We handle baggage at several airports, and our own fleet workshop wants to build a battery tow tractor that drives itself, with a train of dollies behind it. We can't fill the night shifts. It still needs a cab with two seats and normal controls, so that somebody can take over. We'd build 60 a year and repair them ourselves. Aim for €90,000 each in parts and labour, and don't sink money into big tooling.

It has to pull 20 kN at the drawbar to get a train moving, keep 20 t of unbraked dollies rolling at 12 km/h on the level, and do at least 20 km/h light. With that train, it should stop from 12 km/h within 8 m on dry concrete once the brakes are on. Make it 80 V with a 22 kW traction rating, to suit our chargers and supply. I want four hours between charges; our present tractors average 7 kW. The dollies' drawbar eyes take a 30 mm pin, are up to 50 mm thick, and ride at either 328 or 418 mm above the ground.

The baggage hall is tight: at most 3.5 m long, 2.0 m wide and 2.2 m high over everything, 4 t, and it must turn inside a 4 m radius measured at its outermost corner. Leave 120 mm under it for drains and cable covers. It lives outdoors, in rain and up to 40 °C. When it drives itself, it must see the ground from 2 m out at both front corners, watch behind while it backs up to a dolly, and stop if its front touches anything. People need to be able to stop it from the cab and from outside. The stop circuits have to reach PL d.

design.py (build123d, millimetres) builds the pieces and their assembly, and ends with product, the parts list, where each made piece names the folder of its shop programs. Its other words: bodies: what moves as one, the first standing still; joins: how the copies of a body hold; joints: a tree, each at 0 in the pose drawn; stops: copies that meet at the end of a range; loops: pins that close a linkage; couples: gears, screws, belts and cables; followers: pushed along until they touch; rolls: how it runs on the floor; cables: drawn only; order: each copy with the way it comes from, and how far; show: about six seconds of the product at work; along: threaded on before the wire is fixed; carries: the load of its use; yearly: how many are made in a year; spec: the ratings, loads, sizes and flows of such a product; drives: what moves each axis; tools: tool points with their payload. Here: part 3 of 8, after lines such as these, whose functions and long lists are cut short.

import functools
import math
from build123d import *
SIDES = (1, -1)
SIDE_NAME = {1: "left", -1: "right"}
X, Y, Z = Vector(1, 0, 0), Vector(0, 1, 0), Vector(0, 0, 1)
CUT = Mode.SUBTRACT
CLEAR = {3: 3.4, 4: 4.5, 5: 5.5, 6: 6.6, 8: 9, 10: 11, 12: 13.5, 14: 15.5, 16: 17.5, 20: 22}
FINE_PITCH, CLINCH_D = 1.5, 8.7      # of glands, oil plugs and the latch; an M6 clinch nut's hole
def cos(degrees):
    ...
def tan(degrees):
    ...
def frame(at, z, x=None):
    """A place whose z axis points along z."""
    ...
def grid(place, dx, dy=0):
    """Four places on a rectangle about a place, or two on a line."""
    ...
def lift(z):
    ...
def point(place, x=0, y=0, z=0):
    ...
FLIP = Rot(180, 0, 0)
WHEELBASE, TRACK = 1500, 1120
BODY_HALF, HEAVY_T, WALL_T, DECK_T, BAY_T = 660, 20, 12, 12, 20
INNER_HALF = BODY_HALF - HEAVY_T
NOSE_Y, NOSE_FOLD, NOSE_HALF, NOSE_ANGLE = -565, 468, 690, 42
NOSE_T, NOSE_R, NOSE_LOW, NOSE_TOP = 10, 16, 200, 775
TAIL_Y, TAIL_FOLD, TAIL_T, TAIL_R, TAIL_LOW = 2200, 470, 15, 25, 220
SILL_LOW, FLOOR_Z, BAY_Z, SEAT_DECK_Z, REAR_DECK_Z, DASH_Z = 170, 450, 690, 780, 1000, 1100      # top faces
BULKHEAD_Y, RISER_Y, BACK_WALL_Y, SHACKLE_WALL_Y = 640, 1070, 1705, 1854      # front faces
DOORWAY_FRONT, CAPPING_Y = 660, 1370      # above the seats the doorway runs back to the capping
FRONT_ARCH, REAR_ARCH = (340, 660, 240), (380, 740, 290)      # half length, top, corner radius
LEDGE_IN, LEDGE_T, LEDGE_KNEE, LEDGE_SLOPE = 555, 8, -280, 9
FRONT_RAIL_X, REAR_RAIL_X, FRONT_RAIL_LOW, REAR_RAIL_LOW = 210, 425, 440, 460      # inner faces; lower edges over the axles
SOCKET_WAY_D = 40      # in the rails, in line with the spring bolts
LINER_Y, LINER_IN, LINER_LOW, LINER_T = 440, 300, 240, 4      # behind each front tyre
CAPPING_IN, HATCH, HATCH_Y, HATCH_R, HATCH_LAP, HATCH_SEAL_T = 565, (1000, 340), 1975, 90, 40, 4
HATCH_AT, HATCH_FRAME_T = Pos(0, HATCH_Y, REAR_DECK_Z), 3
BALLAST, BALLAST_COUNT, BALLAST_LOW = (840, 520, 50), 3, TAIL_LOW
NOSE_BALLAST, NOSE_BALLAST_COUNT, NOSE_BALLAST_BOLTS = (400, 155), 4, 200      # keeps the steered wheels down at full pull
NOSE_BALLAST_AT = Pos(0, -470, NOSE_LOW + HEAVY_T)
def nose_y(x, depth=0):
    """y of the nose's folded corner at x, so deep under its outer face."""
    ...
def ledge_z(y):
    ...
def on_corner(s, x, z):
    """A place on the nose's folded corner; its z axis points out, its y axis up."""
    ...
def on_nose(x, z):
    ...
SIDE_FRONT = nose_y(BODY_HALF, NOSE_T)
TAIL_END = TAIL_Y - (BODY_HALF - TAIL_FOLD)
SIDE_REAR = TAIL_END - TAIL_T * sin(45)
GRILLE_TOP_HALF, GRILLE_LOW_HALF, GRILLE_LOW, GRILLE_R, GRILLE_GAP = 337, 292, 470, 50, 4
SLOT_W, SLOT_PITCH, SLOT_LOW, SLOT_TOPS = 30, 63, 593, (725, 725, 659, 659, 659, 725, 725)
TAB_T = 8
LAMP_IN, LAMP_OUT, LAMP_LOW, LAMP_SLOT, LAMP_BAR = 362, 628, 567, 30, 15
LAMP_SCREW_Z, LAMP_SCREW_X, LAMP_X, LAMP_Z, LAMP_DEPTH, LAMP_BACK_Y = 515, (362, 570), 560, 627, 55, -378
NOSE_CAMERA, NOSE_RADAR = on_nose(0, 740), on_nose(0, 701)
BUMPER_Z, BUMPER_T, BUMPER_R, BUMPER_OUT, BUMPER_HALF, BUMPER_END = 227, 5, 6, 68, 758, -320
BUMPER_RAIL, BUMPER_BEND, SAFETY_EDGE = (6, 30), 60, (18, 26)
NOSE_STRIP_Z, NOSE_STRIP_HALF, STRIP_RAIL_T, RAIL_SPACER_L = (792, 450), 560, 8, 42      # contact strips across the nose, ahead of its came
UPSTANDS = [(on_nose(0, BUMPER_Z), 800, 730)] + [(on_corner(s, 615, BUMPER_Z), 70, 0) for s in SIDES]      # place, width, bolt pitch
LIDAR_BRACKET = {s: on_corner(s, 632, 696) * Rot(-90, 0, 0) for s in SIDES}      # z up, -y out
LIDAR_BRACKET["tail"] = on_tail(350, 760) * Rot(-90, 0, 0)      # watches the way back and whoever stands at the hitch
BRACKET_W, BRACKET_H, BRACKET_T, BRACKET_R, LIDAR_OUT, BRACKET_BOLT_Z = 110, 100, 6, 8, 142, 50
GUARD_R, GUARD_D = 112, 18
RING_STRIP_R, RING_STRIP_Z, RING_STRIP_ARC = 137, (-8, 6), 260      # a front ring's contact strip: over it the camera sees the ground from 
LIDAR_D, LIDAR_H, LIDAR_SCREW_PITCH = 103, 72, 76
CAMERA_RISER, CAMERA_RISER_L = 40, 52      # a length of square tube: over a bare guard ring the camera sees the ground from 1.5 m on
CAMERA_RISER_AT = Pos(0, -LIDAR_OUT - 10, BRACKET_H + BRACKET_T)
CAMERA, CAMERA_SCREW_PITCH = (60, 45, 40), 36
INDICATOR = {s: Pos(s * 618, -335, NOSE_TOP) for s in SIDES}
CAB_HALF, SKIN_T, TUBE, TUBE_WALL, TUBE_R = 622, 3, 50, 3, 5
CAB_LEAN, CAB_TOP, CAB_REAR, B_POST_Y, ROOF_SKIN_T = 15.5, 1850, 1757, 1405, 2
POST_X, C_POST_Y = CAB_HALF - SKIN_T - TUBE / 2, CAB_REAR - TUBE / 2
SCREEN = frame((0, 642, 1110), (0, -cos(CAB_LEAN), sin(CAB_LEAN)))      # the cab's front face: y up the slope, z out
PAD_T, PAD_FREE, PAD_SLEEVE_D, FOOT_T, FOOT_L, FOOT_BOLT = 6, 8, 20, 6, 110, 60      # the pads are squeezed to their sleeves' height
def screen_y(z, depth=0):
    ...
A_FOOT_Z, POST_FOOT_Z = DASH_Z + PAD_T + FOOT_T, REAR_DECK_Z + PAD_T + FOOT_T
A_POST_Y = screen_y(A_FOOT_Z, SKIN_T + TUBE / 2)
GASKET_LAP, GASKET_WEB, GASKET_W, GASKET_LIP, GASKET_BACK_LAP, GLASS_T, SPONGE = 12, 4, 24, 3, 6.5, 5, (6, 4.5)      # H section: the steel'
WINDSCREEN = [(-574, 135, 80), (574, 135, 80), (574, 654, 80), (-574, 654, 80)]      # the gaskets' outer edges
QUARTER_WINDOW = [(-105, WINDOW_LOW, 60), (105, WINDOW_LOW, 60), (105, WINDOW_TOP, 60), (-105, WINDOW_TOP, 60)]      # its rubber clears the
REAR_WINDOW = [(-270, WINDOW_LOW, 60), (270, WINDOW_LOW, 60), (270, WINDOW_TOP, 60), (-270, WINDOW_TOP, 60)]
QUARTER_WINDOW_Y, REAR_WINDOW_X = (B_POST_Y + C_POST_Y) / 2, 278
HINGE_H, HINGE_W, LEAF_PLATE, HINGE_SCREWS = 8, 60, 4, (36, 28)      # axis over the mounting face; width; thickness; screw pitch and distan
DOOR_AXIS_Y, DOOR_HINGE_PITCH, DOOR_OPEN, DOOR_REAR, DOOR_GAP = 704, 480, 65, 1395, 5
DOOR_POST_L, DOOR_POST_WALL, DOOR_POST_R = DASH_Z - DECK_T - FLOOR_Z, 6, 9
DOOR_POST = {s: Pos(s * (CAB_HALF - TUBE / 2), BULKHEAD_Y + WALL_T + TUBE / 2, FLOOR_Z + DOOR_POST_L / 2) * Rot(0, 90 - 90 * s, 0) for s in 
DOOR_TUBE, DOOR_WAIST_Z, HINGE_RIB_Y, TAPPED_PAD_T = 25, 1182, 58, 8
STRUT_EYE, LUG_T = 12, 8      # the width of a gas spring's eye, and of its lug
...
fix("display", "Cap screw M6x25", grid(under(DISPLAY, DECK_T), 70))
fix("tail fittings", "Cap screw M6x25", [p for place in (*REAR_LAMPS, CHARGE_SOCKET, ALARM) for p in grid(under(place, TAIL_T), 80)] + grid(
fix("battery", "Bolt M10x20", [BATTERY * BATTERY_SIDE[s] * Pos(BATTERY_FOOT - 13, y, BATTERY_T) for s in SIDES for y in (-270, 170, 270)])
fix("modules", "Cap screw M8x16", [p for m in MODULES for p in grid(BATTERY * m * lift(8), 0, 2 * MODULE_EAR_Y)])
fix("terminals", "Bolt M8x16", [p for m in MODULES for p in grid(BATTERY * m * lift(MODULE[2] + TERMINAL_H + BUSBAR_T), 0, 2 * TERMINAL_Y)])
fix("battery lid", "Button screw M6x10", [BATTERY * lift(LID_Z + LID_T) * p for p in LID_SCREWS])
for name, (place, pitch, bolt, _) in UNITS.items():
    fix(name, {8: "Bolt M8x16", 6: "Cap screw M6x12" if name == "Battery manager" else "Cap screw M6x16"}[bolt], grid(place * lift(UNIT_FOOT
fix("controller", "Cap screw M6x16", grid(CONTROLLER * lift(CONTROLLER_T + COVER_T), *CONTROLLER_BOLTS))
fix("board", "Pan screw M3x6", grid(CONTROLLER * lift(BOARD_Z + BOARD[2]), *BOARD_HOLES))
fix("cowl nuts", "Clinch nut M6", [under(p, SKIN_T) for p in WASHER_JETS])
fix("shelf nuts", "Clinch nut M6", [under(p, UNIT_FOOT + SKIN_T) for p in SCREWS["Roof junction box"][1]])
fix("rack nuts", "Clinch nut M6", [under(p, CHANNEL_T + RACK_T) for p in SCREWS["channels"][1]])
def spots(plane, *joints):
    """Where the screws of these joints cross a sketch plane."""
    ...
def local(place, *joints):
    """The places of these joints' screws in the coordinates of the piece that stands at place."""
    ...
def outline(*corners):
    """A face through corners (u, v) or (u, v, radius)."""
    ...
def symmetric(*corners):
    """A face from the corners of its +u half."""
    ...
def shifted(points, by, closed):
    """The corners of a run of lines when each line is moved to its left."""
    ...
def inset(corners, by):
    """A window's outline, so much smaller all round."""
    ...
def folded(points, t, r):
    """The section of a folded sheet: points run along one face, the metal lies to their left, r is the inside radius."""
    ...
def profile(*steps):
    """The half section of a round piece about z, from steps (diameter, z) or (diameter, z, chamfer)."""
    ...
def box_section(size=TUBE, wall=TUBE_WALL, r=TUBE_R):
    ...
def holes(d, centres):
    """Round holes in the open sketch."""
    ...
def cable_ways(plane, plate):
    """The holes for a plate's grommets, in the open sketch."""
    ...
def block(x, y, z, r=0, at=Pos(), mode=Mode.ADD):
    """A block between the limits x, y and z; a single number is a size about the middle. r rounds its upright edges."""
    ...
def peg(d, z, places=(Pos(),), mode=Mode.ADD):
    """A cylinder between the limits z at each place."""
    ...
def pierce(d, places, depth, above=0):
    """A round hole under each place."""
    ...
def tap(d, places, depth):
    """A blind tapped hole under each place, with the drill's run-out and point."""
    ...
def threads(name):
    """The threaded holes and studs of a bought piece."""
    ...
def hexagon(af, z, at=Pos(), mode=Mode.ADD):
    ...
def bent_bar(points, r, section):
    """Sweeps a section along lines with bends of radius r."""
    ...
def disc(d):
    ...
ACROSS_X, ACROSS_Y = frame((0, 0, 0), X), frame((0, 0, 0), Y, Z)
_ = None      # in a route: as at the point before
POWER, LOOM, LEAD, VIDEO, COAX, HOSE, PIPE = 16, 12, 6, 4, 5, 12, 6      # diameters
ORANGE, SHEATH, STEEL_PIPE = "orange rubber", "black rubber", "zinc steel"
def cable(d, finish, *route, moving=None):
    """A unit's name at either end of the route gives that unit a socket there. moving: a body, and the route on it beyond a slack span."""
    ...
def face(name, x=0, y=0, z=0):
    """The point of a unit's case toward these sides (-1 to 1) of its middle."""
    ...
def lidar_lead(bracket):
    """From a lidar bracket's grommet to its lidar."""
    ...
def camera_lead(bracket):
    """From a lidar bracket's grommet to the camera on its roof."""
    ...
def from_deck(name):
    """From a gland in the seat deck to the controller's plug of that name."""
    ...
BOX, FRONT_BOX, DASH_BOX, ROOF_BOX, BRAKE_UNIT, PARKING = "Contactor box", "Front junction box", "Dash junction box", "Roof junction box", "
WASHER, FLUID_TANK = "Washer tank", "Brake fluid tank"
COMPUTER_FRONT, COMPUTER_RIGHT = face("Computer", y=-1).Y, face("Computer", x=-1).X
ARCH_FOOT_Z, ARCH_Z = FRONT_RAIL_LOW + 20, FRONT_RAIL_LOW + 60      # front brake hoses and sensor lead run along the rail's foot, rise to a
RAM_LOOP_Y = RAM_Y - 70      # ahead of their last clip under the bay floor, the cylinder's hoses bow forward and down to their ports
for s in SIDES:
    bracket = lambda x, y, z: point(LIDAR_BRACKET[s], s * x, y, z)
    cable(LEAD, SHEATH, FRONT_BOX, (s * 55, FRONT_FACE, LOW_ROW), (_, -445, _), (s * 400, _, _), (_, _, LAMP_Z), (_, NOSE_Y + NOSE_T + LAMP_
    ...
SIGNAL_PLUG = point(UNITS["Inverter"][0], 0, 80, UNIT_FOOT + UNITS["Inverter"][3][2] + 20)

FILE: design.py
cable(5, SHEATH, point(MOTOR, 0, 40, MOTOR_Z[1] + 7), (_, _, 445), (312, _, _), (_, _, 560), (_, 1500, _), (DECK_GLAND_X["encoder"], GLAND_ROW, _), (_, _, 925), (_, 1990, _), (SIGNAL_PLUG.X - 15, SIGNAL_PLUG.Y, _), (_, _, SIGNAL_PLUG.Z))
for s, ending in ((1, [(_, _, 905), (168, _, _), (_, _, 830), (face("Computer", x=1).X, _, _)]), (-1, [(_, _, 860), (COMPUTER_RIGHT, _, _)])):
    cable(VIDEO, SHEATH, point(POD_AT[s] * POD_CAMERA, 0, CAMERA[1] / 2, CAMERA[2] / 2), (s * POD_GLAND_X, _, _), *ending, "Computer")
cable(LEAD, SHEATH, PARKING, face(PARKING, y=0.96), (_, _, 600), *from_deck("parking"))
cable(5, SHEATH, point(COOLER, -FAN[0] / 2, 0, -HEAT_SINK[2] - FAN[1] + 6), (DECK_GLAND_X["fan"], _, _), (_, GLAND_ROW, _), (_, _, 965), (_, 2000, _), (SIGNAL_PLUG.X, SIGNAL_PLUG.Y - 8, _), (_, _, SIGNAL_PLUG.Z))
bracket, COMPUTER_REAR = functools.partial(point, LIDAR_BRACKET["tail"]), face("Computer", y=1).Y
cable(LEAD, SHEATH, "Computer", (110, COMPUTER_REAR, bracket(z=BRACKET_BOLT_Z).Z), (_, 2142, _), bracket(2.5, TAIL_Y - 2142, BRACKET_BOLT_Z), *lidar_lead(bracket))
cable(VIDEO, SHEATH, "Computer", (80, COMPUTER_REAR, 835), (_, 2160, _), (280, _, _), bracket(-3.5, TAIL_Y - 2160, BRACKET_BOLT_Z + 35), bracket(-3.5, TAIL_Y - 2160, BRACKET_BOLT_Z), *camera_lead(bracket))
cable(VIDEO, SHEATH, "Computer", (0, COMPUTER_REAR, 835), (_, 2150, _), (_, _, HITCH_CAMERA.position.Z), HITCH_CAMERA.position)

# steering hoses, brake pipes and parking brake cables
VALVE_PORTS = [point(COLUMN, 37, y, SHELF_Z[1] - z) for z in (83, 108) for y in (-15, 15)]      # tank, pressure, left, right
cable(HOSE, SHEATH, VALVE_PORTS[0], (464, _, _), (_, 200, _), (_, 80, 775), (_, face("Steering pump", y=1).Y, _), "Steering pump")
cable(HOSE, SHEATH, VALVE_PORTS[1], (484, _, _), (_, 100, _), (530, -40, _), (_, face("Steering pump").Y, _), (face("Steering pump").X + 62, _, _), "Steering pump")
for hole, y in zip(FLUID_WAYS, (553, 583)):      # one for each circuit
    cable(PIPE, SHEATH, FLUID_TANK, (hole.position.X, face(FLUID_TANK).Y, face(FLUID_TANK, y=-1).Z), (_, _, hole.position.Z), (_, y, _), (point(PEDALS["brake"], -23).X, _, _))
cable(PIPE, STEEL_PIPE, BRAKE_UNIT, (-15, 610, face(BRAKE_UNIT, y=-1).Z), (_, _, 284), (-172, _, _), (_, face(PARKING).Y, _), (_, _, 225), (face(PARKING).X, _, _), face(PARKING, y=-0.96), PARKING)
for k, s in enumerate(SIDES):
    cable(HOSE, SHEATH, VALVE_PORTS[2 + k], (440 + 25 * k, _, _), (_, _, 300), (s * 150, _, _), (_, 440, _), (s * 10, _, _), (_, _, 640), (_, RAM_LOOP_Y, _),
          moving=("front axle", (s * 115, RAM_LOOP_Y, RAM.position.Z), (_, RAM_Y - 33, _)))
    cable(PIPE, STEEL_PIPE, point(PEDALS["brake"], 0, -15 - 23, -87 + 30 * k), (_, _, 465), (face(BRAKE_UNIT, x=1).X, _, _), BRAKE_UNIT)
    inlet = point(HUB["front", s], cylinder_axis("front"), s * CALIPER_HALF, AXLE["front"]["cylinder_back"] + 9)
    cable(8, SHEATH, BRAKE_UNIT, (face(BRAKE_UNIT, x=s).X, 565, 435), (s * 265, _, _), (_, 450, _), (_, _, 625), (_, 100, _), (_, _, ARCH_FOOT_Z), (_, -100, _), (_, _, ARCH_Z),
          moving=(f"{SIDE_NAME[s]} knuckle", (inlet.X, inlet.Y, ARCH_Z), inlet))
    port = point(HUB["rear", s], AXLE["rear"]["cylinder"][1], 0, -6)
    lever = point(HUB["rear", s], cylinder_axis("rear") + PARKING_LEVER, -s * 9, AXLE["rear"]["cylinder_back"] - 6)
    union = point(BRAKE_UNIONS[k], z=UNION)
    past_axle = [(_, 960, _), (LEFT_LANE + 26, _, _), (_, 1108, _), (_, _, 430), (175, _, 540), (_, _, 580)] if s > 0 else [(_, 1190, _), (_, _, 580)]
    cable(PIPE, STEEL_PIPE, BRAKE_UNIT, (s * 50, 580, face(BRAKE_UNIT, y=-1).Z), (_, _, 272), (s * 150, _, _), *past_axle, (_, 1700, _), (union.X, _, _), (_, _, union.Z), union)
    cable(10, SHEATH, point(BRAKE_UNIONS[k], 0, -UNION / 2, UNION / 2), (_, _, 400), (s * 280, 1790, 345), (port.X, 1730, port.Z), port)      # a slack hose follows the sprung axle
    cable(8, SHEATH, PARKING, face(PARKING, -0.3 * s, 0, 0.96), (_, 1280, _), (_, 1400, 258), (_, 1730, _), (lever.X, _, _), (_, lever.Y, _), lever)


# ================================================================ chassis weldment
def nose_line(out=0, half=NOSE_HALF):
    """The nose in plan, from right to left, so far outside its face."""
    fold = NOSE_FOLD + out * tan(NOSE_ANGLE / 2)
    return [(-half, nose_y(half, -out)), (-fold, NOSE_Y - out), (fold, NOSE_Y - out), (half, nose_y(half, -out))]


def grille_outline(gap):
    slope = (GRILLE_TOP_HALF - GRILLE_LOW_HALF) / (NOSE_TOP - GRILLE_LOW)
    return symmetric((GRILLE_LOW_HALF - gap + gap * slope, GRILLE_LOW + gap, GRILLE_R - gap), (GRILLE_TOP_HALF - gap, NOSE_TOP))

def make_nose():
    with BuildPart() as part:
        extrude(lift(NOSE_LOW) * folded(nose_line(), NOSE_T, NOSE_R), NOSE_TOP - NOSE_LOW)
        extrude(on_nose(0, 0) * grille_outline(0), -NOSE_T, mode=CUT)
        for s in SIDES:
            end = on_corner(s, LAMP_OUT, 0)
            window = [(s * LAMP_IN, NOSE_Y - 5), (s * LAMP_OUT, NOSE_Y - 5), tuple(point(end, z=5))[:2], tuple(point(end, z=-40))[:2], (s * LAMP_IN, NOSE_Y + 40)]
            for k in range(3):      # two guard bars stay across each headlamp
                extrude(lift(LAMP_LOW + k * (LAMP_SLOT + LAMP_BAR)) * outline(*window), LAMP_SLOT, mode=CUT)
            pierce(CLEAR[6], SCREWS[s, "headlamp"][1], NOSE_T + 1, 1)
            pierce(8, SCREWS[s, "lidar bracket"][1], BRACKET_T + NOSE_T + 1)
            pierce(NOSE_WAY_D, [LIDAR_BRACKET[s] * NOSE_WAY], BRACKET_T + NOSE_T + 1)
        pierce(10, SCREWS["bumper"][1], BUMPER_T + NOSE_T + 1)
        pierce(10, SCREWS["strip rails"][1], STRIP_RAIL_T + RAIL_SPACER_L + NOSE_T + 1)
    return part.part


def make_side_plate():
    (f, f_top, f_r), (r, r_top, r_r) = FRONT_ARCH, REAR_ARCH
    with BuildPart() as part:
        with BuildSketch(Plane.YZ):
            add(outline(
                (SIDE_FRONT, NOSE_LOW), (-f, NOSE_LOW), (-f, f_top, f_r), (f, f_top, f_r), (f, SILL_LOW, 20),
                (WHEELBASE - r, SILL_LOW, 20), (WHEELBASE - r, r_top, r_r), (WHEELBASE + r, r_top, r_r), (WHEELBASE + r, TAIL_LOW, 20), (SIDE_REAR, TAIL_LOW),
                (SIDE_REAR, REAR_DECK_Z), (CAPPING_Y + 6, REAR_DECK_Z, 4), (CAPPING_Y + 6, SEAT_DECK_Z - 4, 10), (RISER_Y + 6, SEAT_DECK_Z - 4, 8), (RISER_Y + 6, FLOOR_Z - 4, 10),
                (DOORWAY_FRONT, FLOOR_Z - 4, 40), (DOORWAY_FRONT, ledge_z(DOORWAY_FRONT), 15),
                (LEDGE_KNEE, NOSE_TOP), (SIDE_FRONT, NOSE_TOP)))
            holes(LEAD_D, [(POD_AT[1].position.Y, POD_LEAD_Z)])
        extrude(amount=HEAVY_T / 2, both=True)
    return part.part


def make_ledge(s):
    """The wing's top, between the side plate and the bonnet."""
    with BuildPart() as part:
        line = [(BULKHEAD_Y - 2, ledge_z(BULKHEAD_Y - 2)), (LEDGE_KNEE, NOSE_TOP), (NOSE_Y, NOSE_TOP)]
        extrude(Plane.YZ.offset(min(s * LEDGE_IN, s * INNER_HALF)) * folded(line, LEDGE_T, 12), INNER_HALF - LEDGE_IN)
        block(600, 600, (-NOSE_T, 200), at=on_corner(s, LEDGE_IN, NOSE_TOP), mode=CUT)
        pierce(CLEAR[12], [INDICATOR[s]], LEDGE_T)
    return part.part


def make_front_rail():
    low, top, nose = NOSE_LOW, BAY_Z - BAY_T, NOSE_Y + NOSE_T
    eye, _, boss = spots(Plane.YZ, ("front", 1, "spring nuts"))
    with BuildPart() as part:
        with BuildSketch(Plane.YZ):
            add(outline((nose, low), (-280, low, 40), (-150, FRONT_RAIL_LOW, 60), (280, FRONT_RAIL_LOW, 60), (420, low, 40), (BULKHEAD_Y, low), (BULKHEAD_Y, top), (-390, top), (-470, 430, 40), (nose, 430)))
            holes(RAIL_WAY_D, [RAIL_WAY])
            holes(SOCKET_WAY_D, [eye])
            with Locations((boss.X, top)):
                SlotCenterToCenter(2 * (top - boss.Y), SOCKET_WAY_D, rotation=90, mode=CUT)
        extrude(amount=HEAVY_T / 2, both=True)
        tap(8, [Pos(0, 0, FRONT_RAIL_LOW) * FLIP], 17)      # bump stop
    return part.part


def make_rear_rail():
    front, rear, top = RISER_Y + WALL_T, TAIL_Y - TAIL_T, SEAT_DECK_Z - WALL_T
    with BuildPart() as part:
        with BuildSketch(Plane.YZ):
            add(outline((front, 490), (1390, 490, 30), (1440, REAR_RAIL_LOW, 30), (1720, REAR_RAIL_LOW, 60), (1860, TAIL_LOW, 40), (rear, TAIL_LOW), (rear, top), (front, top)))
            holes(SOCKET_WAY_D, spots(Plane.YZ, ("rear", 1, "spring nuts"))[::2])
        extrude(amount=HEAVY_T / 2, both=True)
        tap(8, [Pos(0, WHEELBASE, REAR_RAIL_LOW) * FLIP], 17)      # bump stop
        tap(10, [Pos(0, p.Y, TAIL_LOW) * FLIP for p in spots(Plane.XY, "ballast tray") if p.X > 0], 28)
    return part.part


def make_bay_floor():
    with BuildPart() as part:
        with BuildSketch():
            add(symmetric((300, -410, 20), (300, -330, 10), (INNER_HALF, -330), (INNER_HALF, BULKHEAD_Y)))
            holes(8, spots(Plane.XY, "Contactor box", "Converter", "Buffer battery", "Steering pump"))
            holes(6, spots(Plane.XY, "Front junction box"))
            holes(10, spots(Plane.XY, "battery"))
            holes(CUSHION_NECK_D, spots(Plane.XY, "damper rods"))
            holes(CLEAR[8], spots(Plane.XY, "strut foot"))
            cable_ways(Plane.XY, "Bay floor-1")
        extrude(amount=-BAY_T)
    return part.part


def make_liner():
    """Keeps a front tyre's spray and stones off the cables behind it."""
    with BuildPart() as part:
        with BuildSketch(Plane.XZ):
            add(outline((LINER_IN, BAY_Z - BAY_T), (LINER_IN, LINER_LOW + 200, 40), (LINER_IN + 150, LINER_LOW, 40), (INNER_HALF, LINER_LOW), (INNER_HALF, BAY_Z - BAY_T)))
        extrude(amount=LINER_T / 2, both=True)
    return part.part


def make_bulkhead():
    with BuildPart() as part:
        with BuildSketch(Plane.XZ):
            add(symmetric((INNER_HALF, SILL_LOW), (INNER_HALF, ledge_z(BULKHEAD_Y)), (CAB_HALF, ledge_z(BULKHEAD_Y) + 20), (CAB_HALF, DASH_Z - DECK_T)))
            holes(8, spots(Plane.XZ, "pedals", "Brake pressure unit"))
            holes(6, spots(Plane.XZ, "Dash junction box", "Brake fluid tank", "Washer tank", "hose guard"))
            holes(10, spots(Plane.XZ, "column bracket"))
            holes(50, [Plane.XZ.to_local_coords(point(PEDALS["brake"], 0, -15))])      # master cylinder
            holes(LEAD_D, [Plane.XZ.to_local_coords(p.position) for p in FLUID_WAYS])
            cable_ways(Plane.XZ, "Bulkhead-1")
        extrude(amount=-WALL_T)
    return part.part


def make_floor():
    with BuildPart() as part:
        with BuildSketch():
            add(symmetric((INNER_HALF, BULKHEAD_Y + WALL_T), (INNER_HALF, RISER_Y)))
            cable_ways(Plane.XY, "Floor-1")
        extrude(amount=-HEAVY_T)
    return part.part


def make_riser():
    with BuildPart() as part:
        with BuildSketch(Plane.XZ):
            add(symmetric((INNER_HALF, SILL_LOW), (INNER_HALF, SEAT_DECK_Z)))
            holes(8, spots(Plane.XZ, "Parking brake cylinder"))
            cable_ways(Plane.XZ, "Riser-1")
        extrude(amount=-WALL_T)
    return part.part


def make_door_jamb():
    """Closes the capping's front, and carries the cab's middle post down to the seat deck."""
    with BuildPart() as part:
        with BuildSketch(Plane.XZ):
            add(symmetric(((INNER_HALF - CAPPING_IN) / 2, SEAT_DECK_Z), ((INNER_HALF - CAPPING_IN) / 2, REAR_DECK_Z - DECK_T)))
        extrude(amount=-WALL_T)
    return part.part


def tail_inside():
    """The corners of a deck that meets the side plate and the tail."""
    inner = TAIL_Y - TAIL_T
    fold = TAIL_FOLD - TAIL_T * tan(22.5)
    return (INNER_HALF, inner - (INNER_HALF - fold)), (fold, inner, TAIL_R)


def make_seat_deck():
    """Carries the seats, and the electronics behind them; the inverter's foot closes the window for its heat sink."""
    with BuildPart() as part:
        with BuildSketch():
            add(symmetric((INNER_HALF, RISER_Y + WALL_T), *tail_inside()))
            holes(CLEAR[10], spots(Plane.XY, "seats"))
            holes(8, spots(Plane.XY, "Inverter", "Computer"))
            holes(6, spots(Plane.XY, "Router", "Inertial unit", "Safety relay", "controller"))
            holes(25, [p.position for p in DECK_GLANDS])
            with Locations(tuple(COOLER.position)[:2]):
                RectangleRounded(HEAT_SINK[0] + 6, HEAT_SINK[1] + 6, 6, mode=CUT)
            holes(16, [p.position for p in SMALL_GLANDS])
        extrude(amount=-WALL_T)
    return part.part


def make_back_wall():
    with BuildPart() as part:
        with BuildSketch(Plane.XZ):
            add(symmetric((INNER_HALF, SEAT_DECK_Z), (INNER_HALF, REAR_DECK_Z - DECK_T)))
        extrude(amount=-WALL_T)
    return part.part


def hatch_outline(lap):
    """So far outside the opening."""
    return symmetric(*[(HATCH[0] / 2 + lap, s * (HATCH[1] / 2 + lap), HATCH_R + lap) for s in SIDES])


def make_rear_deck():
    with BuildPart() as part:
        with BuildSketch():
            add(symmetric((CAPPING_IN, CAB_REAR - TUBE - 5, 30), (CAPPING_IN, CAPPING_Y), (INNER_HALF, CAPPING_Y), *tail_inside()))
            add(Pos(0, HATCH_Y) * hatch_outline(0), mode=CUT)
            holes(12, [p for p in spots(Plane.XY, "cab") if p.Y > RISER_Y])
            holes(SWITCH_WAY_D, [p.position for p in STOP_BUTTONS[1:]])
            holes(PILLAR_WAY_D, [(s * POST_X, C_POST_Y) for s in SIDES])
        extrude(amount=-DECK_T)
    return part.part


def make_tail():
    with BuildPart() as part:
        extrude(lift(TAIL_LOW) * folded([(BODY_HALF, TAIL_END), (TAIL_FOLD, TAIL_Y), (-TAIL_FOLD, TAIL_Y), (-BODY_HALF, TAIL_END)], TAIL_T, TAIL_R), REAR_DECK_Z - TAIL_LOW)
        pierce(CLEAR[20] + 0.5, HITCH_RODS, TAIL_T)
        pierce(CLEAR[6], SCREWS["tail fittings"][1], TAIL_T)
        pierce(LEAD_D, [*REAR_LAMPS, ALARM, HITCH_CAMERA], TAIL_T)
        pierce(8, SCREWS["tail", "lidar bracket"][1], BRACKET_T + TAIL_T)
        pierce(NOSE_WAY_D, [LIDAR_BRACKET["tail"] * NOSE_WAY], BRACKET_T + TAIL_T)
        pierce(45, [CHARGE_SOCKET], TAIL_T)
    return part.part


def make_shackle_wall():
    """Stands on the shackles' bosses, so that the shackles swing clear beneath it."""
    with BuildPart() as part:
        with BuildSketch(Plane.XZ):
            add(symmetric((REAR_RAIL_X, SPRING["rear"]["eye"] + SHACKLE_L + SHACKLE_BOSS_D / 2), (REAR_RAIL_X, SEAT_DECK_Z - WALL_T)))
            holes(8, [Plane.XZ.to_local_coords(p.position) for p in BRAKE_UNIONS])
        extrude(amount=-WALL_T)
    return part.part


def make_dash():
    """Notched at each end for the door's rib."""
    notch = CAB_HALF - 40
    with BuildPart() as part:
        with BuildSketch():
            add(symmetric((CAB_HALF, BULKHEAD_Y), (CAB_HALF, DOOR_AXIS_Y - 2), (notch, DOOR_AXIS_Y - 2, 8), (notch, 795, 20)))
            holes(CLEAR[8], STAY_A.values())
            holes(12, [p for p in spots(Plane.XY, "cab") if p.Y < RISER_Y])
            holes(SWITCH_WAY_D, [p.position for p in SWITCHES if p.position.Y < RISER_Y])
            holes(CLEAR[6], spots(Plane.XY, "display"))
            holes(LEAD_D, [p.position for p in (DISPLAY, *WASHER_WAYS)])
        extrude(amount=-DECK_T)
    return part.part


def make_switch_plate():
    """A thin panel over a wide hole in the deck, with the 22.3 hole of IEC 60947-5-1."""
    with BuildPart() as part:
        with BuildSketch():
            Circle(SWITCH_WAY_D / 2 + 8)
            holes(22.3, [(0, 0)])
        extrude(amount=-SKIN_T)
    return part.part


def make_door_post():
    with BuildPart() as part:
        extrude(lift(-DOOR_POST_L / 2) * box_section(wall=DOOR_POST_WALL, r=DOOR_POST_R), DOOR_POST_L)
        pierce(6, local(DOOR_POST[1], (1, "door post")), LEAF_PLATE + DOOR_POST_WALL + 1)
    return part.part


def make_grille_tab():
    with BuildPart() as part:
        with BuildSketch():
            add(outline((-18, -20, 8), (68, -20), (68, 20), (-18, 20, 8)))
            holes(CLEAR[8], [(0, 0)])
        extrude(amount=TAB_T)
    return part.part


def make_keeper():
    """The bonnet lock's cam hooks under its arm."""
    with BuildPart() as part:
        with BuildSketch(Plane.XZ):
            add(outline((0, 0), (14, 0), (14, KEEPER_REACH, 3), (30, KEEPER_REACH), (30, KEEPER_REACH + 12, 3), (0, KEEPER_REACH + 12, 6)))
        extrude(amount=KEEPER_T / 2, both=True)
    return part.part


def make_strut_foot():
    """The gas spring's lower pivot, screwed on from the wheel house."""
    with BuildPart() as part:
        block(*STRUT_FOOT[:2], (0, STRUT_FOOT[2]))
        tap(8, grid(FLIP, 0, STRUT_FOOT_PITCH), 13)
        pierce(8, [frame((-STRUT_FOOT[0] / 2, 0, STRUT_LOW[1] - BAY_Z), -X)], STRUT_FOOT[0])
    return part.part


def make_strut_lug():
    """Its long foot spreads the gas spring's thrust along the fold of the thin skin."""
    front, rear = STRUT_LUG_FOOT
    height = -Plane(BONNET).to_local_coords(STRUT_B).Z - BONNET_T
    with BuildPart() as part:
        with BuildSketch(Plane.YZ):
            add(Rot(0, 0, BONNET_SLOPE) * outline((16, -16, 14), (24, 26, 12), (rear, height - LUG_T), (rear, height), (front, height), (front, height - LUG_T), (-16, -16, 14)))
            holes(8, [(0, 0)])
        extrude(amount=LUG_T)
    return part.part


def make_sensor_pod():
    """A low bracket at each rear corner, with a camera that looks sideways."""
    with BuildPart() as part:
        extrude(Plane.YZ * box_section(HOOD), POD_L)
        pierce(CLEAR[4], grid(under(POD_CAMERA, TUBE_WALL), CAMERA_SCREW_PITCH), TUBE_WALL)
    return part.part


def make_hatch():
    with BuildPart() as part:
        with BuildSketch():
            add(hatch_outline(HATCH_LAP))
            holes(CLEAR[6] + 0.4, spots(Plane(HATCH_AT), "hatch"))
        extrude(amount=SKIN_T)
    return part.part


def make_hatch_frame():
    """The hatch is drawn down on it, which squeezes the seal by a quarter."""
    with BuildPart() as part:
        with BuildSketch():
            add(hatch_outline(HATCH_LAP))
            add(hatch_outline(HATCH_LAP / 2), mode=CUT)
        extrude(amount=HATCH_FRAME_T)
    return part.part


def make_hatch_seal():
    with BuildPart() as part:
        with BuildSketch():
            add(hatch_outline(HATCH_LAP / 2 - 3))
            add(hatch_outline(3), mode=CUT)
        extrude(amount=HATCH_SEAL_T)
    return part.part


# ================================================================ ballast and hitch
def make_ballast():
    with BuildPart() as part:
        with BuildSketch(Plane.XZ):
            add(symmetric((BALLAST[0] / 2, BALLAST_LOW, 30), (BALLAST[0] / 2, BALLAST_LOW + BALLAST[1], 30)))
            holes(CLEAR[20] + 0.5, spots(Plane.XZ, "hitch inside"))
        extrude(amount=-BALLAST[2])
    return part.part


def make_ballast_tray():
    """The slabs are welded on it in a jig; the block is jacked up between the rails and bolted to them, apart from the hitch."""
    with BuildPart() as part:
        with BuildSketch():
            RectangleRounded(2 * REAR_RAIL_X + 3 * HEAVY_T, BALLAST_COUNT * BALLAST[2] + 2 * TAIL_T, 10)
            holes(CLEAR[10], spots(Plane(BALLAST_TRAY), "ballast tray"))
        extrude(amount=-HEAVY_T)
    return part.part


def make_ballast_shelf():
    with BuildPart() as part:
        with BuildSketch():
            add(symmetric((FRONT_RAIL_X, NOSE_Y + NOSE_T - NOSE_BALLAST_AT.position.Y), (FRONT_RAIL_X, NOSE_BALLAST[1] / 2 + 2.5)))
            holes(16, [p.position for p in grid(Pos(), NOSE_BALLAST_BOLTS)])
        extrude(amount=-HEAVY_T)
    return part.part


def make_nose_slab():
    with BuildPart() as part:
        with BuildSketch():
            RectangleRounded(*NOSE_BALLAST, 20)
            holes(CLEAR[16] + 1.5, [p.position for p in grid(Pos(), NOSE_BALLAST_BOLTS)])
        extrude(amount=BALLAST[2])
    return part.part


def make_hitch_plate():
    with BuildPart() as part:
        with BuildSketch(Plane.XZ):
            add(symmetric((160, JAW_Z[0] - 25, 25), (160, GUIDE_Z + JAW_T + 20, 25)))
            holes(CLEAR[20] + 0.5, spots(Plane.XZ, "hitch outside"))
        extrude(amount=-HEAVY_T)
    return part.part


def make_hitch_jaw():
    with BuildPart() as part:
        with BuildSketch():
            add(symmetric((95, -HITCH_REACH), (95, -HITCH_REACH + 20, 20), (40, 55, 45)))
            holes(HITCH_PIN_D + 1, [(0, 0)])
        extrude(amount=JAW_T)
    return part.part


def make_pin_guide():
    with BuildPart() as part:
        with BuildSketch():
            add(symmetric((GUIDE_HALF, -HITCH_REACH), (GUIDE_HALF, GUIDE_HALF, 24)))
            holes(HITCH_PIN_D + 1, [(0, 0)])
        extrude(amount=JAW_T)
        pierce(12, [frame((GUIDE_HALF, 0, JAW_T / 2), X)], GUIDE_HALF)
    return part.part


def make_hitch_pin():
    """The latch finds either ring groove however the pin is turned; both lie above the loaded length."""
    (root, width), d = LATCH_GROOVE, HITCH_PIN_D
    grooves = [step for z in LATCH_GROOVE_Z for step in ((d, z - width / 2), (root, z - width / 2), (root, z + width / 2), (d, z + width / 2))]
    with BuildPart() as part:
        revolve(profile((0, 0), (d - 10, 0), (d, 12), *grooves, (d, HITCH_PIN_L, 2), (0, HITCH_PIN_L)), Axis.Z)
        for z in (HITCH_STOP_Z, HITCH_GRIP_Z):
            peg(HITCH_STOP_D, (-20, 20), [lift(z) * ACROSS_X], CUT)
    return part.part


def make_latch_body():
    with BuildPart() as part:
        hexagon(14, (0, 6))
        threads("Latch body")
        pierce(6.1, [lift(6)], 30)
        peg(8.1, (-16, -12 + LATCH_STROKE), mode=CUT)
    return part.part


def make_latch_plunger():
    with BuildPart() as part:
        revolve(profile((0, -28), (6, -28, 0.5), (6, -16), (8, -16), (8, -12), (6, -12), (6, 6.1), (14, 6.1), (14, 14), (25, 18), (25, 25, 2), (0, 25)), Axis.Z)
    return part.part


# ================================================================ nose fittings
def make_grille():
    with BuildPart() as part:
        with BuildSketch(Plane.XZ):
            add(grille_outline(GRILLE_GAP))
            for k, top in enumerate(SLOT_TOPS):
                with Locations(((k - 3) * SLOT_PITCH, (SLOT_LOW + top) / 2)):
                    SlotOverall(top - SLOT_LOW, SLOT_W, rotation=90, mode=CUT)
            holes(CLEAR[6], spots(Plane.XZ, "nose sensors"))
            holes(LEAD_D, [Plane.XZ.to_local_coords(p.position) for p in (NOSE_CAMERA, NOSE_RADAR)])
        extrude(amount=-NOSE_T)
    return part.part


def make_bonnet_seal():
    """Closed-cell sponge, as cut; the bonnet's lip squeezes it by a third."""
    with BuildPart() as part:
        extrude(folded(nose_line(2, 560), 14, 10), SEAL_T)
    return part.part


def bumper_line(out):
    """The bumper's front edge in plan, from right to left, so far outside the shelf."""
    half = BUMPER_HALF + out
    return [(-half, BUMPER_END), *nose_line(BUMPER_OUT + out, half), (half, BUMPER_END)]


def make_bumper():
    """A shelf round the nose, with three upstands that are bolted to it."""
    edge, inner = bumper_line(0), nose_line(1, NOSE_HALF + 3)
    with BuildPart() as part:
        with BuildSketch(Plane.XY.offset(BUMPER_Z)):
            add(outline(edge[0], *[(*p, BUMPER_BEND) for p in edge[1:-1]], edge[-1], (NOSE_HALF + 3, BUMPER_END), inner[3], (*inner[2], 20), (*inner[1], 20), inner[0], (-NOSE_HALF - 3, BUMPER_END)))
        extrude(amount=BUMPER_T)
        for place, width, _ in UPSTANDS:
            root = BUMPER_R + BUMPER_T + 4
            block(width + 2 * BUMPER_T + 2, (-1, BUMPER_T + 1), (-1, root), at=place, mode=CUT)      # bend relief
            extrude(place * Plane.YZ.offset(-width / 2).location * folded([(0, root), (0, 0), (62, 0)], BUMPER_T, BUMPER_R), width)
        pierce(CLEAR[10], SCREWS["bumper"][1], BUMPER_T + 1, 1)
    return part.part


def make_bumper_rail():
    t, h = BUMPER_RAIL
    with BuildPart() as part:
        extrude(folded(bumper_line(0), t, BUMPER_BEND - t), -h)
    return part.part


def make_safety_edge():
    t, h = SAFETY_EDGE
    with BuildPart() as part:
        bent_bar(bumper_line(t / 2), BUMPER_BEND + t / 2, outline((t / 2, -h / 2), (t / 2, h / 2), (-t / 2, h / 2, 9), (-t / 2, -h / 2, 9)))
    return part.part


def make_strip_rail():
    """A flat bar with two ears, about its contact strip's middle; it stands off the nose on welded spacers."""
    half = SAFETY_EDGE[1] / 2 + 1
    with BuildPart() as part:
        with BuildSketch(Plane.XZ):
            add(symmetric((380, -half, 6), (380, -90, 8), (450, -90, 8), (450, -half, 6), (NOSE_STRIP_HALF, -half), (NOSE_STRIP_HALF, half)))
            holes(CLEAR[10], [(p.X, p.Y - NOSE_STRIP_Z[0]) for p in spots(Plane.XZ, "strip rails")[:4]])
        extrude(amount=STRIP_RAIL_T)
    return part.part


def make_nose_strip():
    t, h = SAFETY_EDGE
    with BuildPart() as part:
        extrude(Plane.YZ.offset(-NOSE_STRIP_HALF) * outline((0, -h / 2), (0, h / 2), (-t, h / 2, 9), (-t, -h / 2, 9)), 2 * NOSE_STRIP_HALF, dir=X)
    return part.part


def make_headlamp(s):
    """A black bucket that wraps round the nose's fold, with a flange below for its two screws. Its back stands square to the way ahead."""
    def behind_nose(more, *back):
        front = [(LAMP_IN - 3.5 * more, NOSE_Y + NOSE_T), (NOSE_FOLD - NOSE_T * tan(NOSE_ANGLE / 2), NOSE_Y + NOSE_T, NOSE_R + 2), tuple(point(on_corner(1, LAMP_OUT + more, 0), z=-NOSE_T))[:2]]
        return outline(*[(s * c[0], *c[1:]) for c in (*front, (front[-1][0], back[0][1]), *back, (front[0][0], back[-1][1]))])

    def bucket(wall):
        return behind_nose(wall, (LAMP_X - 57 - wall, LAMP_BACK_Y + wall), (NOSE_FOLD - 25 - wall, NOSE_Y + NOSE_T + LAMP_DEPTH + wall))

    height, flange = 3 * LAMP_SLOT + 2 * LAMP_BAR, NOSE_T + 16
    with BuildPart() as part:
        extrude(lift(LAMP_LOW - 4) * bucket(4), height + 8)
        extrude(lift(LAMP_SCREW_Z - 15) * behind_nose(4, (LAMP_OUT - 14, nose_y(LAMP_OUT - 14, flange)), (NOSE_FOLD - flange * tan(NOSE_ANGLE / 2), NOSE_Y + flange)), LAMP_LOW - LAMP_SCREW_Z + 12)
        extrude(lift(LAMP_LOW) * bucket(0), height, mode=CUT)
        add(HEADLAMP_LENSES[SIDES.index(s)] * make_headlamp_lens(), mode=CUT)
        threads(SIDE_NAME[s].title() + " headlamp")
    return part.part


def make_headlamp_lens():
    """The reflector's collar sits in the bucket's back."""
    with BuildPart() as part:
        revolve(Plane.XZ * outline((0, -4), (19, -4), (19, -2), (15, -2), (15, 0), (28, 0), (50, 30), (50, 42, 6), (20, 52, 40), (0, 52)), Axis.Z)
    return part.part


def make_nose_camera():
    with BuildPart() as part:
        block(98, 48, (0, 36), 5)
        peg(18, (36, 39))
        threads("Nose camera")
    return part.part


def make_nose_radar():
    with BuildPart() as part:
        block(130, 24, (0, 30), 10)
        threads("Nose radar")
    return part.part


def make_lidar_bracket():
    half = BRACKET_W / 2
    with BuildPart() as part:
        extrude(Plane.YZ.offset(-half) * folded([(-LIDAR_OUT, 0), (0, 0), (0, BRACKET_H)], BRACKET_T, BRACKET_R), BRACKET_W)
        peg(BRACKET_W, (0, BRACKET_T), [Pos(0, -LIDAR_OUT)])
        pierce(CLEAR[8], local(LIDAR_BRACKET[1], (1, "lidar bracket")), BRACKET_T)
        pierce(NOSE_WAY_D, [NOSE_WAY], BRACKET_T)
        pierce(CLEAR[6], local(LIDAR_BRACKET[1], (1, "lidar")), BRACKET_T)
        pierce(CLEAR[8], grid(CAMERA_RISER_AT, CAMERA_SCREW_PITCH), BRACKET_H + BRACKET_T)      # a driver reaches the camera's screws
    return part.part


def make_lidar_roof():
    """Shades the lidar, and carries the camera's riser and, on a spoke, the guard ring."""
    half = BRACKET_W / 2
    with BuildPart() as part:
        with BuildSketch():
            add(symmetric((14, -LIDAR_OUT - GUARD_R - 6, 6), (14, -LIDAR_OUT - half, 6), (half, -LIDAR_OUT - half, 32), (half, 0)))
            holes(CLEAR[8], [p.position for p in grid(CAMERA_RISER_AT, CAMERA_SCREW_PITCH)])
            holes(LEAD_D, [(0, CORNER_LEAD_Y)])
        extrude(amount=BRACKET_T)
    return part.part

def make_camera_riser():
    """The camera's screws, and their key, pass the wide holes in its foot."""
    with BuildPart() as part:
        extrude(Plane.YZ * Pos(0, CAMERA_RISER / 2) * box_section(CAMERA_RISER), CAMERA_RISER_L / 2, both=True)
        pierce(CLEAR[4], grid(lift(CAMERA_RISER), CAMERA_SCREW_PITCH), TUBE_WALL)
        pierce(CLEAR[8], grid(FLIP, CAMERA_SCREW_PITCH), TUBE_WALL)
    return part.part


GUARD_ARC = 350


def make_guard_ring():
    with BuildPart() as part:
        revolve(Rot(0, 0, 90 + (360 - GUARD_ARC) / 2) * Plane.XZ.location * Pos(GUARD_R, 0) * disc(GUARD_D), Axis.Z, GUARD_ARC)
    return part.part


def make_ring_strip():
    """Its lip lies on the guard ring's shoulder, so it goes on from above."""
    back, (low, top) = GUARD_R + GUARD_D / 2 + 0.3, RING_STRIP_Z
    with BuildPart() as part:
        with BuildSketch(Plane.XZ):
            add(outline((back, low), (RING_STRIP_R, low, 6), (RING_STRIP_R, top, 6), (GUARD_R + 4, top), (GUARD_R + 4, 1), (back, 1)))
            holes(GUARD_D, [(GUARD_R, 0)])
        revolve(axis=Axis.Z, revolution_arc=RING_STRIP_ARC)
    return part.part


def make_lidar():
    with BuildPart() as part:
        revolve(profile((0, 0), (LIDAR_D, 0, 1), (LIDAR_D, 18), (40, 18), (40, 56), (LIDAR_D, 56), (LIDAR_D, LIDAR_H, 3), (0, LIDAR_H)), Axis.Z)
        threads("Lidar")
    return part.part


def make_lidar_window():
    with BuildPart() as part:
        revolve(profile((LIDAR_D - 8, 18), (LIDAR_D - 1, 18), (LIDAR_D - 1, 56), (LIDAR_D - 8, 56)), Axis.Z)
    return part.part


def make_camera():
    """Looks along -y."""
    with BuildPart() as part:
        block(CAMERA[0], CAMERA[1], (0, CAMERA[2]), 5)
        peg(26, (0, 12), [frame((0, -CAMERA[1] / 2, CAMERA[2] / 2), -Y)])
        threads("Camera")
    return part.part


def make_indicator():
    with BuildPart() as part:
        peg(24, (0, 50))
        block(78, 58, (-16, 12), 10, at=frame((0, 0, 78), -Y))
        add(make_indicator_lens(), mode=CUT)
        threads("Indicator")
    return part.part


def make_indicator_lens():
    """Its lip sits in the housing."""
    face = frame((0, 0, 78), -Y)
    with BuildPart() as part:
        block(70, 50, (12, 28), 9, at=face)
        fillet(part.faces().sort_by(Axis.Y)[0].edges(), 6)
        block(60, 40, (9, 12), at=face)
        block(68, 48, (5, 9), at=face)
    return part.part


# ================================================================ bonnet
def bonnet_facets():
    """The outer face of each facet, and the pairs of facets that are joined by a fold; the other edges that meet are welded and dressed."""
    top = lambda half, run: point(BONNET, -half, run)
    brow, cowl = top(BONNET_FRONT_HALF, BONNET_L), top(BONNET_REAR_HALF, 2)
    lip = Vector(BONNET_FRONT_HALF, brow.Y - (brow.Z - BONNET_LIP), BONNET_LIP)
    shoulder = Vector(skirt_x(SHOULDER_Y), SHOULDER_Y, SHOULDER_Z)
    on_skirt = lambda y, z: Vector(skirt_x(y), y, z)
    bevel, corner = (cowl - brow).cross(shoulder - brow), (lip - brow).cross(shoulder - brow)
    hip = on_skirt(cowl.Y, brow.Z - (bevel.X * (skirt_x(cowl.Y) - brow.X) + bevel.Y * (cowl.Y - brow.Y)) / bevel.Z)
    chin = on_skirt(SHOULDER_Y + corner.Z * (SHOULDER_Z - BONNET_LIP) / (corner.Y + corner.X * tan(SKIRT_YAW)), BONNET_LIP)
    hem = [on_skirt(y, ledge_z(y) + BONNET_LIP - NOSE_TOP) for y in (LEDGE_KNEE, cowl.Y)]
    other = lambda p, s=-1: Vector(s * p.X, p.Y, p.Z)
    facets, folds = {"top": [brow, cowl, other(cowl), other(brow)], "front": [brow, other(brow), other(lip), lip]}, [("top", "front")]
    for s in SIDES:
        for name, corners in (("bevel", [brow, shoulder, hip, cowl]), ("corner", [brow, lip, chin, shoulder]), ("skirt", [shoulder, chin, *hem, hip])):
            facets[name, s] = [other(p, s) for p in corners[::s]]
        folds += [("top", ("bevel", s)), (("bevel", s), ("skirt", s)), ("front", ("corner", s))]
    return facets, folds


def make_bonnet():
    facets, folds = bonnet_facets()
    planes = {name: Plane(c[0], x_dir=c[1] - c[0], z_dir=(c[1] - c[0]).cross(c[2] - c[1])) for name, c in facets.items()}
    outer_r, seam, relief, trimmed = BONNET_R + BONNET_T, 0.3, 3, {}
    with BuildPart() as part:
        for name, corners in facets.items():
            sides = list(zip(corners, corners[1:] + corners[:1]))
            beside = [next((n for n in facets if n != name and a in facets[n] and b in facets[n]), None) for a, b in sides]
            back = [0 if n is None else (outer_r if (name, n) in folds or (n, name) in folds else BONNET_T) * tan(planes[name].z_dir.get_angle(planes[n].z_dir) / 2) + seam * ((name, n) not in folds and (n, name) not in folds) for n in beside]
            flat = shifted([tuple(planes[name].to_local_coords(p)) for p in corners], back, True)
            extrude(planes[name] * outline(*flat), -BONNET_T)
            for k, n in enumerate(beside):
                trimmed[name, n] = [planes[name].from_local_coords(flat[j % len(flat)]) for j in (k, k + 1)]
        for a, b in folds:
            (start, end), normal = trimmed[a, b], planes[a].z_dir
            along = (end - start).normalized()
            far, near = [(p - start).dot(along) for p in trimmed[b, a]]
            first, last = start + along * (max(near, 0) + relief), start + along * (min(far, (end - start).length) - relief)
            edge = Face(Wire.make_polygon([first, last, last - normal * BONNET_T, first - normal * BONNET_T]))
            add(Solid.revolve(edge, normal.get_angle(planes[b].z_dir), Axis(first - normal * outer_r, along)))
        pierce(CLEAR[6], SCREWS["bonnet hinges"][1], 7)
        pierce(CLEAR[6], SCREWS["bonnet grip"][1], BONNET_T + 1, 1)
        for s in SIDES:
            pierce(23, [BONNET_LOCK[s]], BONNET_T + 1, 1)
            pierce(CLEAR[4], SCREWS[s, "bonnet lock"][1], BONNET_T + 1, 1)
    return part.part


def make_bonnet_rib():
    with BuildPart() as part:
        block(BONNET_RIB[0], BONNET_RIB[1], (-BONNET_RIB[2], 0))
        pierce(6, local(BONNET * Pos(0, RIB_Y[0], -BONNET_T), "bonnet hinges"), 12)
    return part.part


def make_scuttle_seal():
    """Sponge strip, as sold; the shut bonnet presses it on the front panel, and the screen's water runs off along it to the wings."""
    with BuildPart() as part:
        block(*SCUTTLE_SEAL[:2], (-SCUTTLE_SEAL[2], 0))
    return part.part


GRIP_LINE = [(-GRIP[0] / 2, 0, 0), (-GRIP[0] / 2, 0, GRIP[1]), (GRIP[0] / 2, 0, GRIP[1]), (GRIP[0] / 2, 0, 0)]
GRIP_R = 18


def make_bonnet_grip():
    with BuildPart() as part:
        bent_bar(GRIP_LINE, GRIP_R, disc(GRIP[2]))
        tap(6, grid(FLIP, GRIP[0]), 12)
    return part.part


def make_hinge_leaf(moving):
    """Half of a butt hinge: the pin lies along x, the leaf along y."""
    inner = HINGE_W / 4
    with BuildPart() as part:
        block(HINGE_W, (8, 40), (-HINGE_H, LEAF_PLATE - HINGE_H), 3)
        for span in [(-inner, inner)] if moving else [(inner + 0.2, HINGE_W / 2), (-HINGE_W / 2, -inner - 0.2)]:
            peg(14, span, [ACROSS_X])
            block(span, (0, 12), (1.5 - HINGE_H, LEAF_PLATE - HINGE_H))
        peg(6.1 if moving else 6, (-HINGE_W / 2, HINGE_W / 2), [ACROSS_X], CUT if moving else Mode.ADD)
        pierce(CLEAR[6], grid(Pos(0, HINGE_SCREWS[1]), HINGE_SCREWS[0]), HINGE_H)
    return part.part


def make_bonnet_lock():
    """The housing of a quarter-turn lock; z points out of the panel."""
    with BuildPart() as part:
        block(60, 32, (0, 10), 14)
        peg(22, (-BONNET_LOCK_DEPTH, 0))
        pierce(12.1, [lift(10)], BONNET_LOCK_DEPTH + 10)
        threads("Bonnet lock")
    return part.part


def make_bonnet_knob():
    with BuildPart() as part:
        peg(24, (10.2, 15))
        block(34, 6, (15, 27), 2)
        peg(12, (-BONNET_LOCK_DEPTH - 0.2, 10.2))
        block(CAM_SQUARE, CAM_SQUARE, (-BONNET_LOCK_DEPTH - 0.1 - CAM_T, -BONNET_LOCK_DEPTH))
        threads("Bonnet knob")
    return part.part


def make_bonnet_cam():
    """A hook that takes the keeper just past dead centre under the spindle: the bonnet's pull can't turn it open."""
    catch = [Plane(BONNET_LOCK[1]).to_local_coords(point(KEEPERS[0], 25, s * KEEPER_T / 2, KEEPER_REACH)) for s in SIDES]
    r = round(max(math.hypot(p.X, p.Y) for p in catch) + 0.3, 1)
    with BuildPart() as part:
        with BuildSketch():
            Circle(r + 11)
            Circle(r, mode=CUT)
            add(outline((0, 0), (-2 * r, 0), (-2 * r, -2 * r), (0, -2 * r)), mode=Mode.INTERSECT)
            add(outline((0, -r), (4, -r), (14, -r - 3), (14, -r - 11, 4), (0, -r - 11)))      # tongue with lead-in
            add(outline((12, -9, 7), (-r - 5, -9), (-r - 11, 0), (-r - 11, 9, 7), (12, 9, 7)))
            Rectangle(CAM_SQUARE + 0.2, CAM_SQUARE + 0.2, mode=CUT)
        extrude(amount=CAM_T / 2, both=True)
    return part.part


def make_gas_spring(length):
    end = length - 35
    with BuildPart() as part:
        peg(22, (-6, 6), [ACROSS_X])
        block(10, 12, (6, 40))
        revolve(profile((0, 38), (22, 38, 2), (22, end, 2), (10.1, end), (10.1, end - 12), (18, end - 12), (18, 44), (0, 44)), Axis.Z)
        peg(10.1, (-6, 6), [ACROSS_X], CUT)
    return part.part


def make_gas_spring_rod(length, stroke):
    piston = length - 47 - stroke
    with BuildPart() as part:
        peg(17.9, (piston - 14, piston))
        peg(10, (piston, length - 8))
        peg(22, (-6, 6), [lift(length) * ACROSS_X])
        peg(10.1, (-6, 6), [lift(length) * ACROSS_X], CUT)
    return part.part


def make_shoulder_screw():
    with BuildPart() as part:
        revolve(profile((0, 0), (10, 0), (10, 12.3), (16, 12.3), (16, 19.3, 0.6), (0, 19.3)), Axis.Z)
        hexagon(5, (15, 19.3), mode=CUT)
        threads("Shoulder screw")
    return part.part


# ================================================================ cab
A_PILLAR_L = (CAB_TOP - A_FOOT_Z) / cos(CAB_LEAN)
ROOF_RAIL_Y = screen_y(CAB_TOP - TUBE / 2, SKIN_T + TUBE)
POST_L, BOW_L = CAB_TOP - TUBE - POST_FOOT_Z, 2 * POST_X - TUBE
A_PILLAR = {s: Pos(s * POST_X, A_POST_Y, A_FOOT_Z) * Rot(-CAB_LEAN, 0, 0) for s in SIDES}


def make_a_pillar():
    with BuildPart() as part:
        extrude(lift(-TUBE) * box_section(), A_PILLAR_L + 2 * TUBE)
        block(200, 200, (-100, 0), at=Rot(CAB_LEAN, 0, 0), mode=CUT)
        block(200, 200, (0, 100), at=lift(A_PILLAR_L) * Rot(CAB_LEAN, 0, 0), mode=CUT)
    return part.part


def make_roof_rail():
    with BuildPart() as part:
        extrude(Plane.XZ.offset(TUBE) * box_section(), ROOF_RAIL_Y - CAB_REAR - TUBE)
        block(200, (-100, 0), 200, at=Rot(-CAB_LEAN, 0, 0), mode=CUT)
    return part.part


def make_tube(length, size=TUBE, wall=TUBE_WALL, r=TUBE_R):
    with BuildPart() as part:
        extrude(box_section(size, wall, r), length)
    return part.part


def make_cab_post():
    with BuildPart() as part:
        add(make_tube(POST_L))
        pierce(24, [frame((0, -TUBE / 2, PILLAR_WAY_Z - POST_FOOT_Z), -Y)], TUBE_WALL)      # cable way and vent
    return part.part


def make_roof_bow():
    return make_tube(BOW_L)


def make_door_rib(which):
    return make_tube(DOOR_RIBS[which][1] - DOOR_RIBS[which][0], DOOR_TUBE, 2, 3)


def make_cab_foot(t=FOOT_T, hole=CLEAR[12]):
    with BuildPart() as part:
        with BuildSketch():
            add(outline((-TUBE / 2, -TUBE / 2), (FOOT_L - TUBE / 2, -TUBE / 2, 12), (FOOT_L - TUBE / 2, TUBE / 2, 12), (-TUBE / 2, TUBE / 2)))
            holes(hole, [(FOOT_BOLT, 0)])
            holes(PILLAR_WAY_D, [(0, 0)])      # drain and cable way
        extrude(amount=t)
    return part.part


def make_cab_pad():
    """As cut; the bolt draws the cab down on the sleeve."""
    return make_cab_foot(PAD_FREE, PAD_SLEEVE_D + 0.5)


def make_front_panel():
    with BuildPart() as part:
        with BuildSketch():
            add(symmetric((CAB_HALF - SKIN_T, -6.6), (CAB_HALF - SKIN_T, (CAB_TOP - SCREEN.position.Z) / cos(CAB_LEAN))))
            add(inset(WINDSCREEN, GASKET_LAP), mode=CUT)
            holes(CLINCH_D, spots(Plane(SCREEN), "cowl nuts"))
            holes(CLEAR[6], spots(Plane(SCREEN), "wiper", "cowl hinges"))
            holes(21, [Plane(SCREEN).to_local_coords(WIPER.position)])
        extrude(amount=-SKIN_T)
    return part.part


def make_header_cover():
    """A shallow channel, open above and below."""
    width, (low, top), depth = HEADER_COVER
    with BuildPart() as part:
        extrude(Plane.XZ.offset(-low) * folded([(width / 2, 0), (width / 2, depth), (-width / 2, depth), (-width / 2, 0)], HEADER_COVER_T, HEADER_COVER_T), top - low, dir=Y)
    return part.part


def make_rear_panel():
    with BuildPart() as part:
        with BuildSketch(Plane.XZ):
            add(symmetric((CAB_HALF, REAR_DECK_Z + 3), (CAB_HALF, CAB_TOP)))
            for s in SIDES:
                add(Pos(s * REAR_WINDOW_X, 0) * inset(REAR_WINDOW, GASKET_LAP), mode=CUT)
        extrude(amount=-SKIN_T)
    return part.part


def make_quarter_panel():
    with BuildPart() as part:
        with BuildSketch(Plane.YZ):
            add(outline((DOOR_REAR + DOOR_GAP, REAR_DECK_Z + 3), (CAB_REAR, REAR_DECK_Z + 3), (CAB_REAR, CAB_TOP), (DOOR_REAR + DOOR_GAP, CAB_TOP)))
            add(Pos(QUARTER_WINDOW_Y, 0) * inset(QUARTER_WINDOW, GASKET_LAP), mode=CUT)
            holes(LEAD_D, [HOOD_LEAD])
        extrude(amount=SKIN_T / 2, both=True)
    return part.part


def make_roof_skin():
    with BuildPart() as part:
        with BuildSketch():
            add(symmetric((CAB_HALF, screen_y(CAB_TOP)), (CAB_HALF, CAB_REAR + SKIN_T)))
            holes(LEAD_D, ROOF_LEADS)
        extrude(amount=ROOF_SKIN_T)
    return part.part
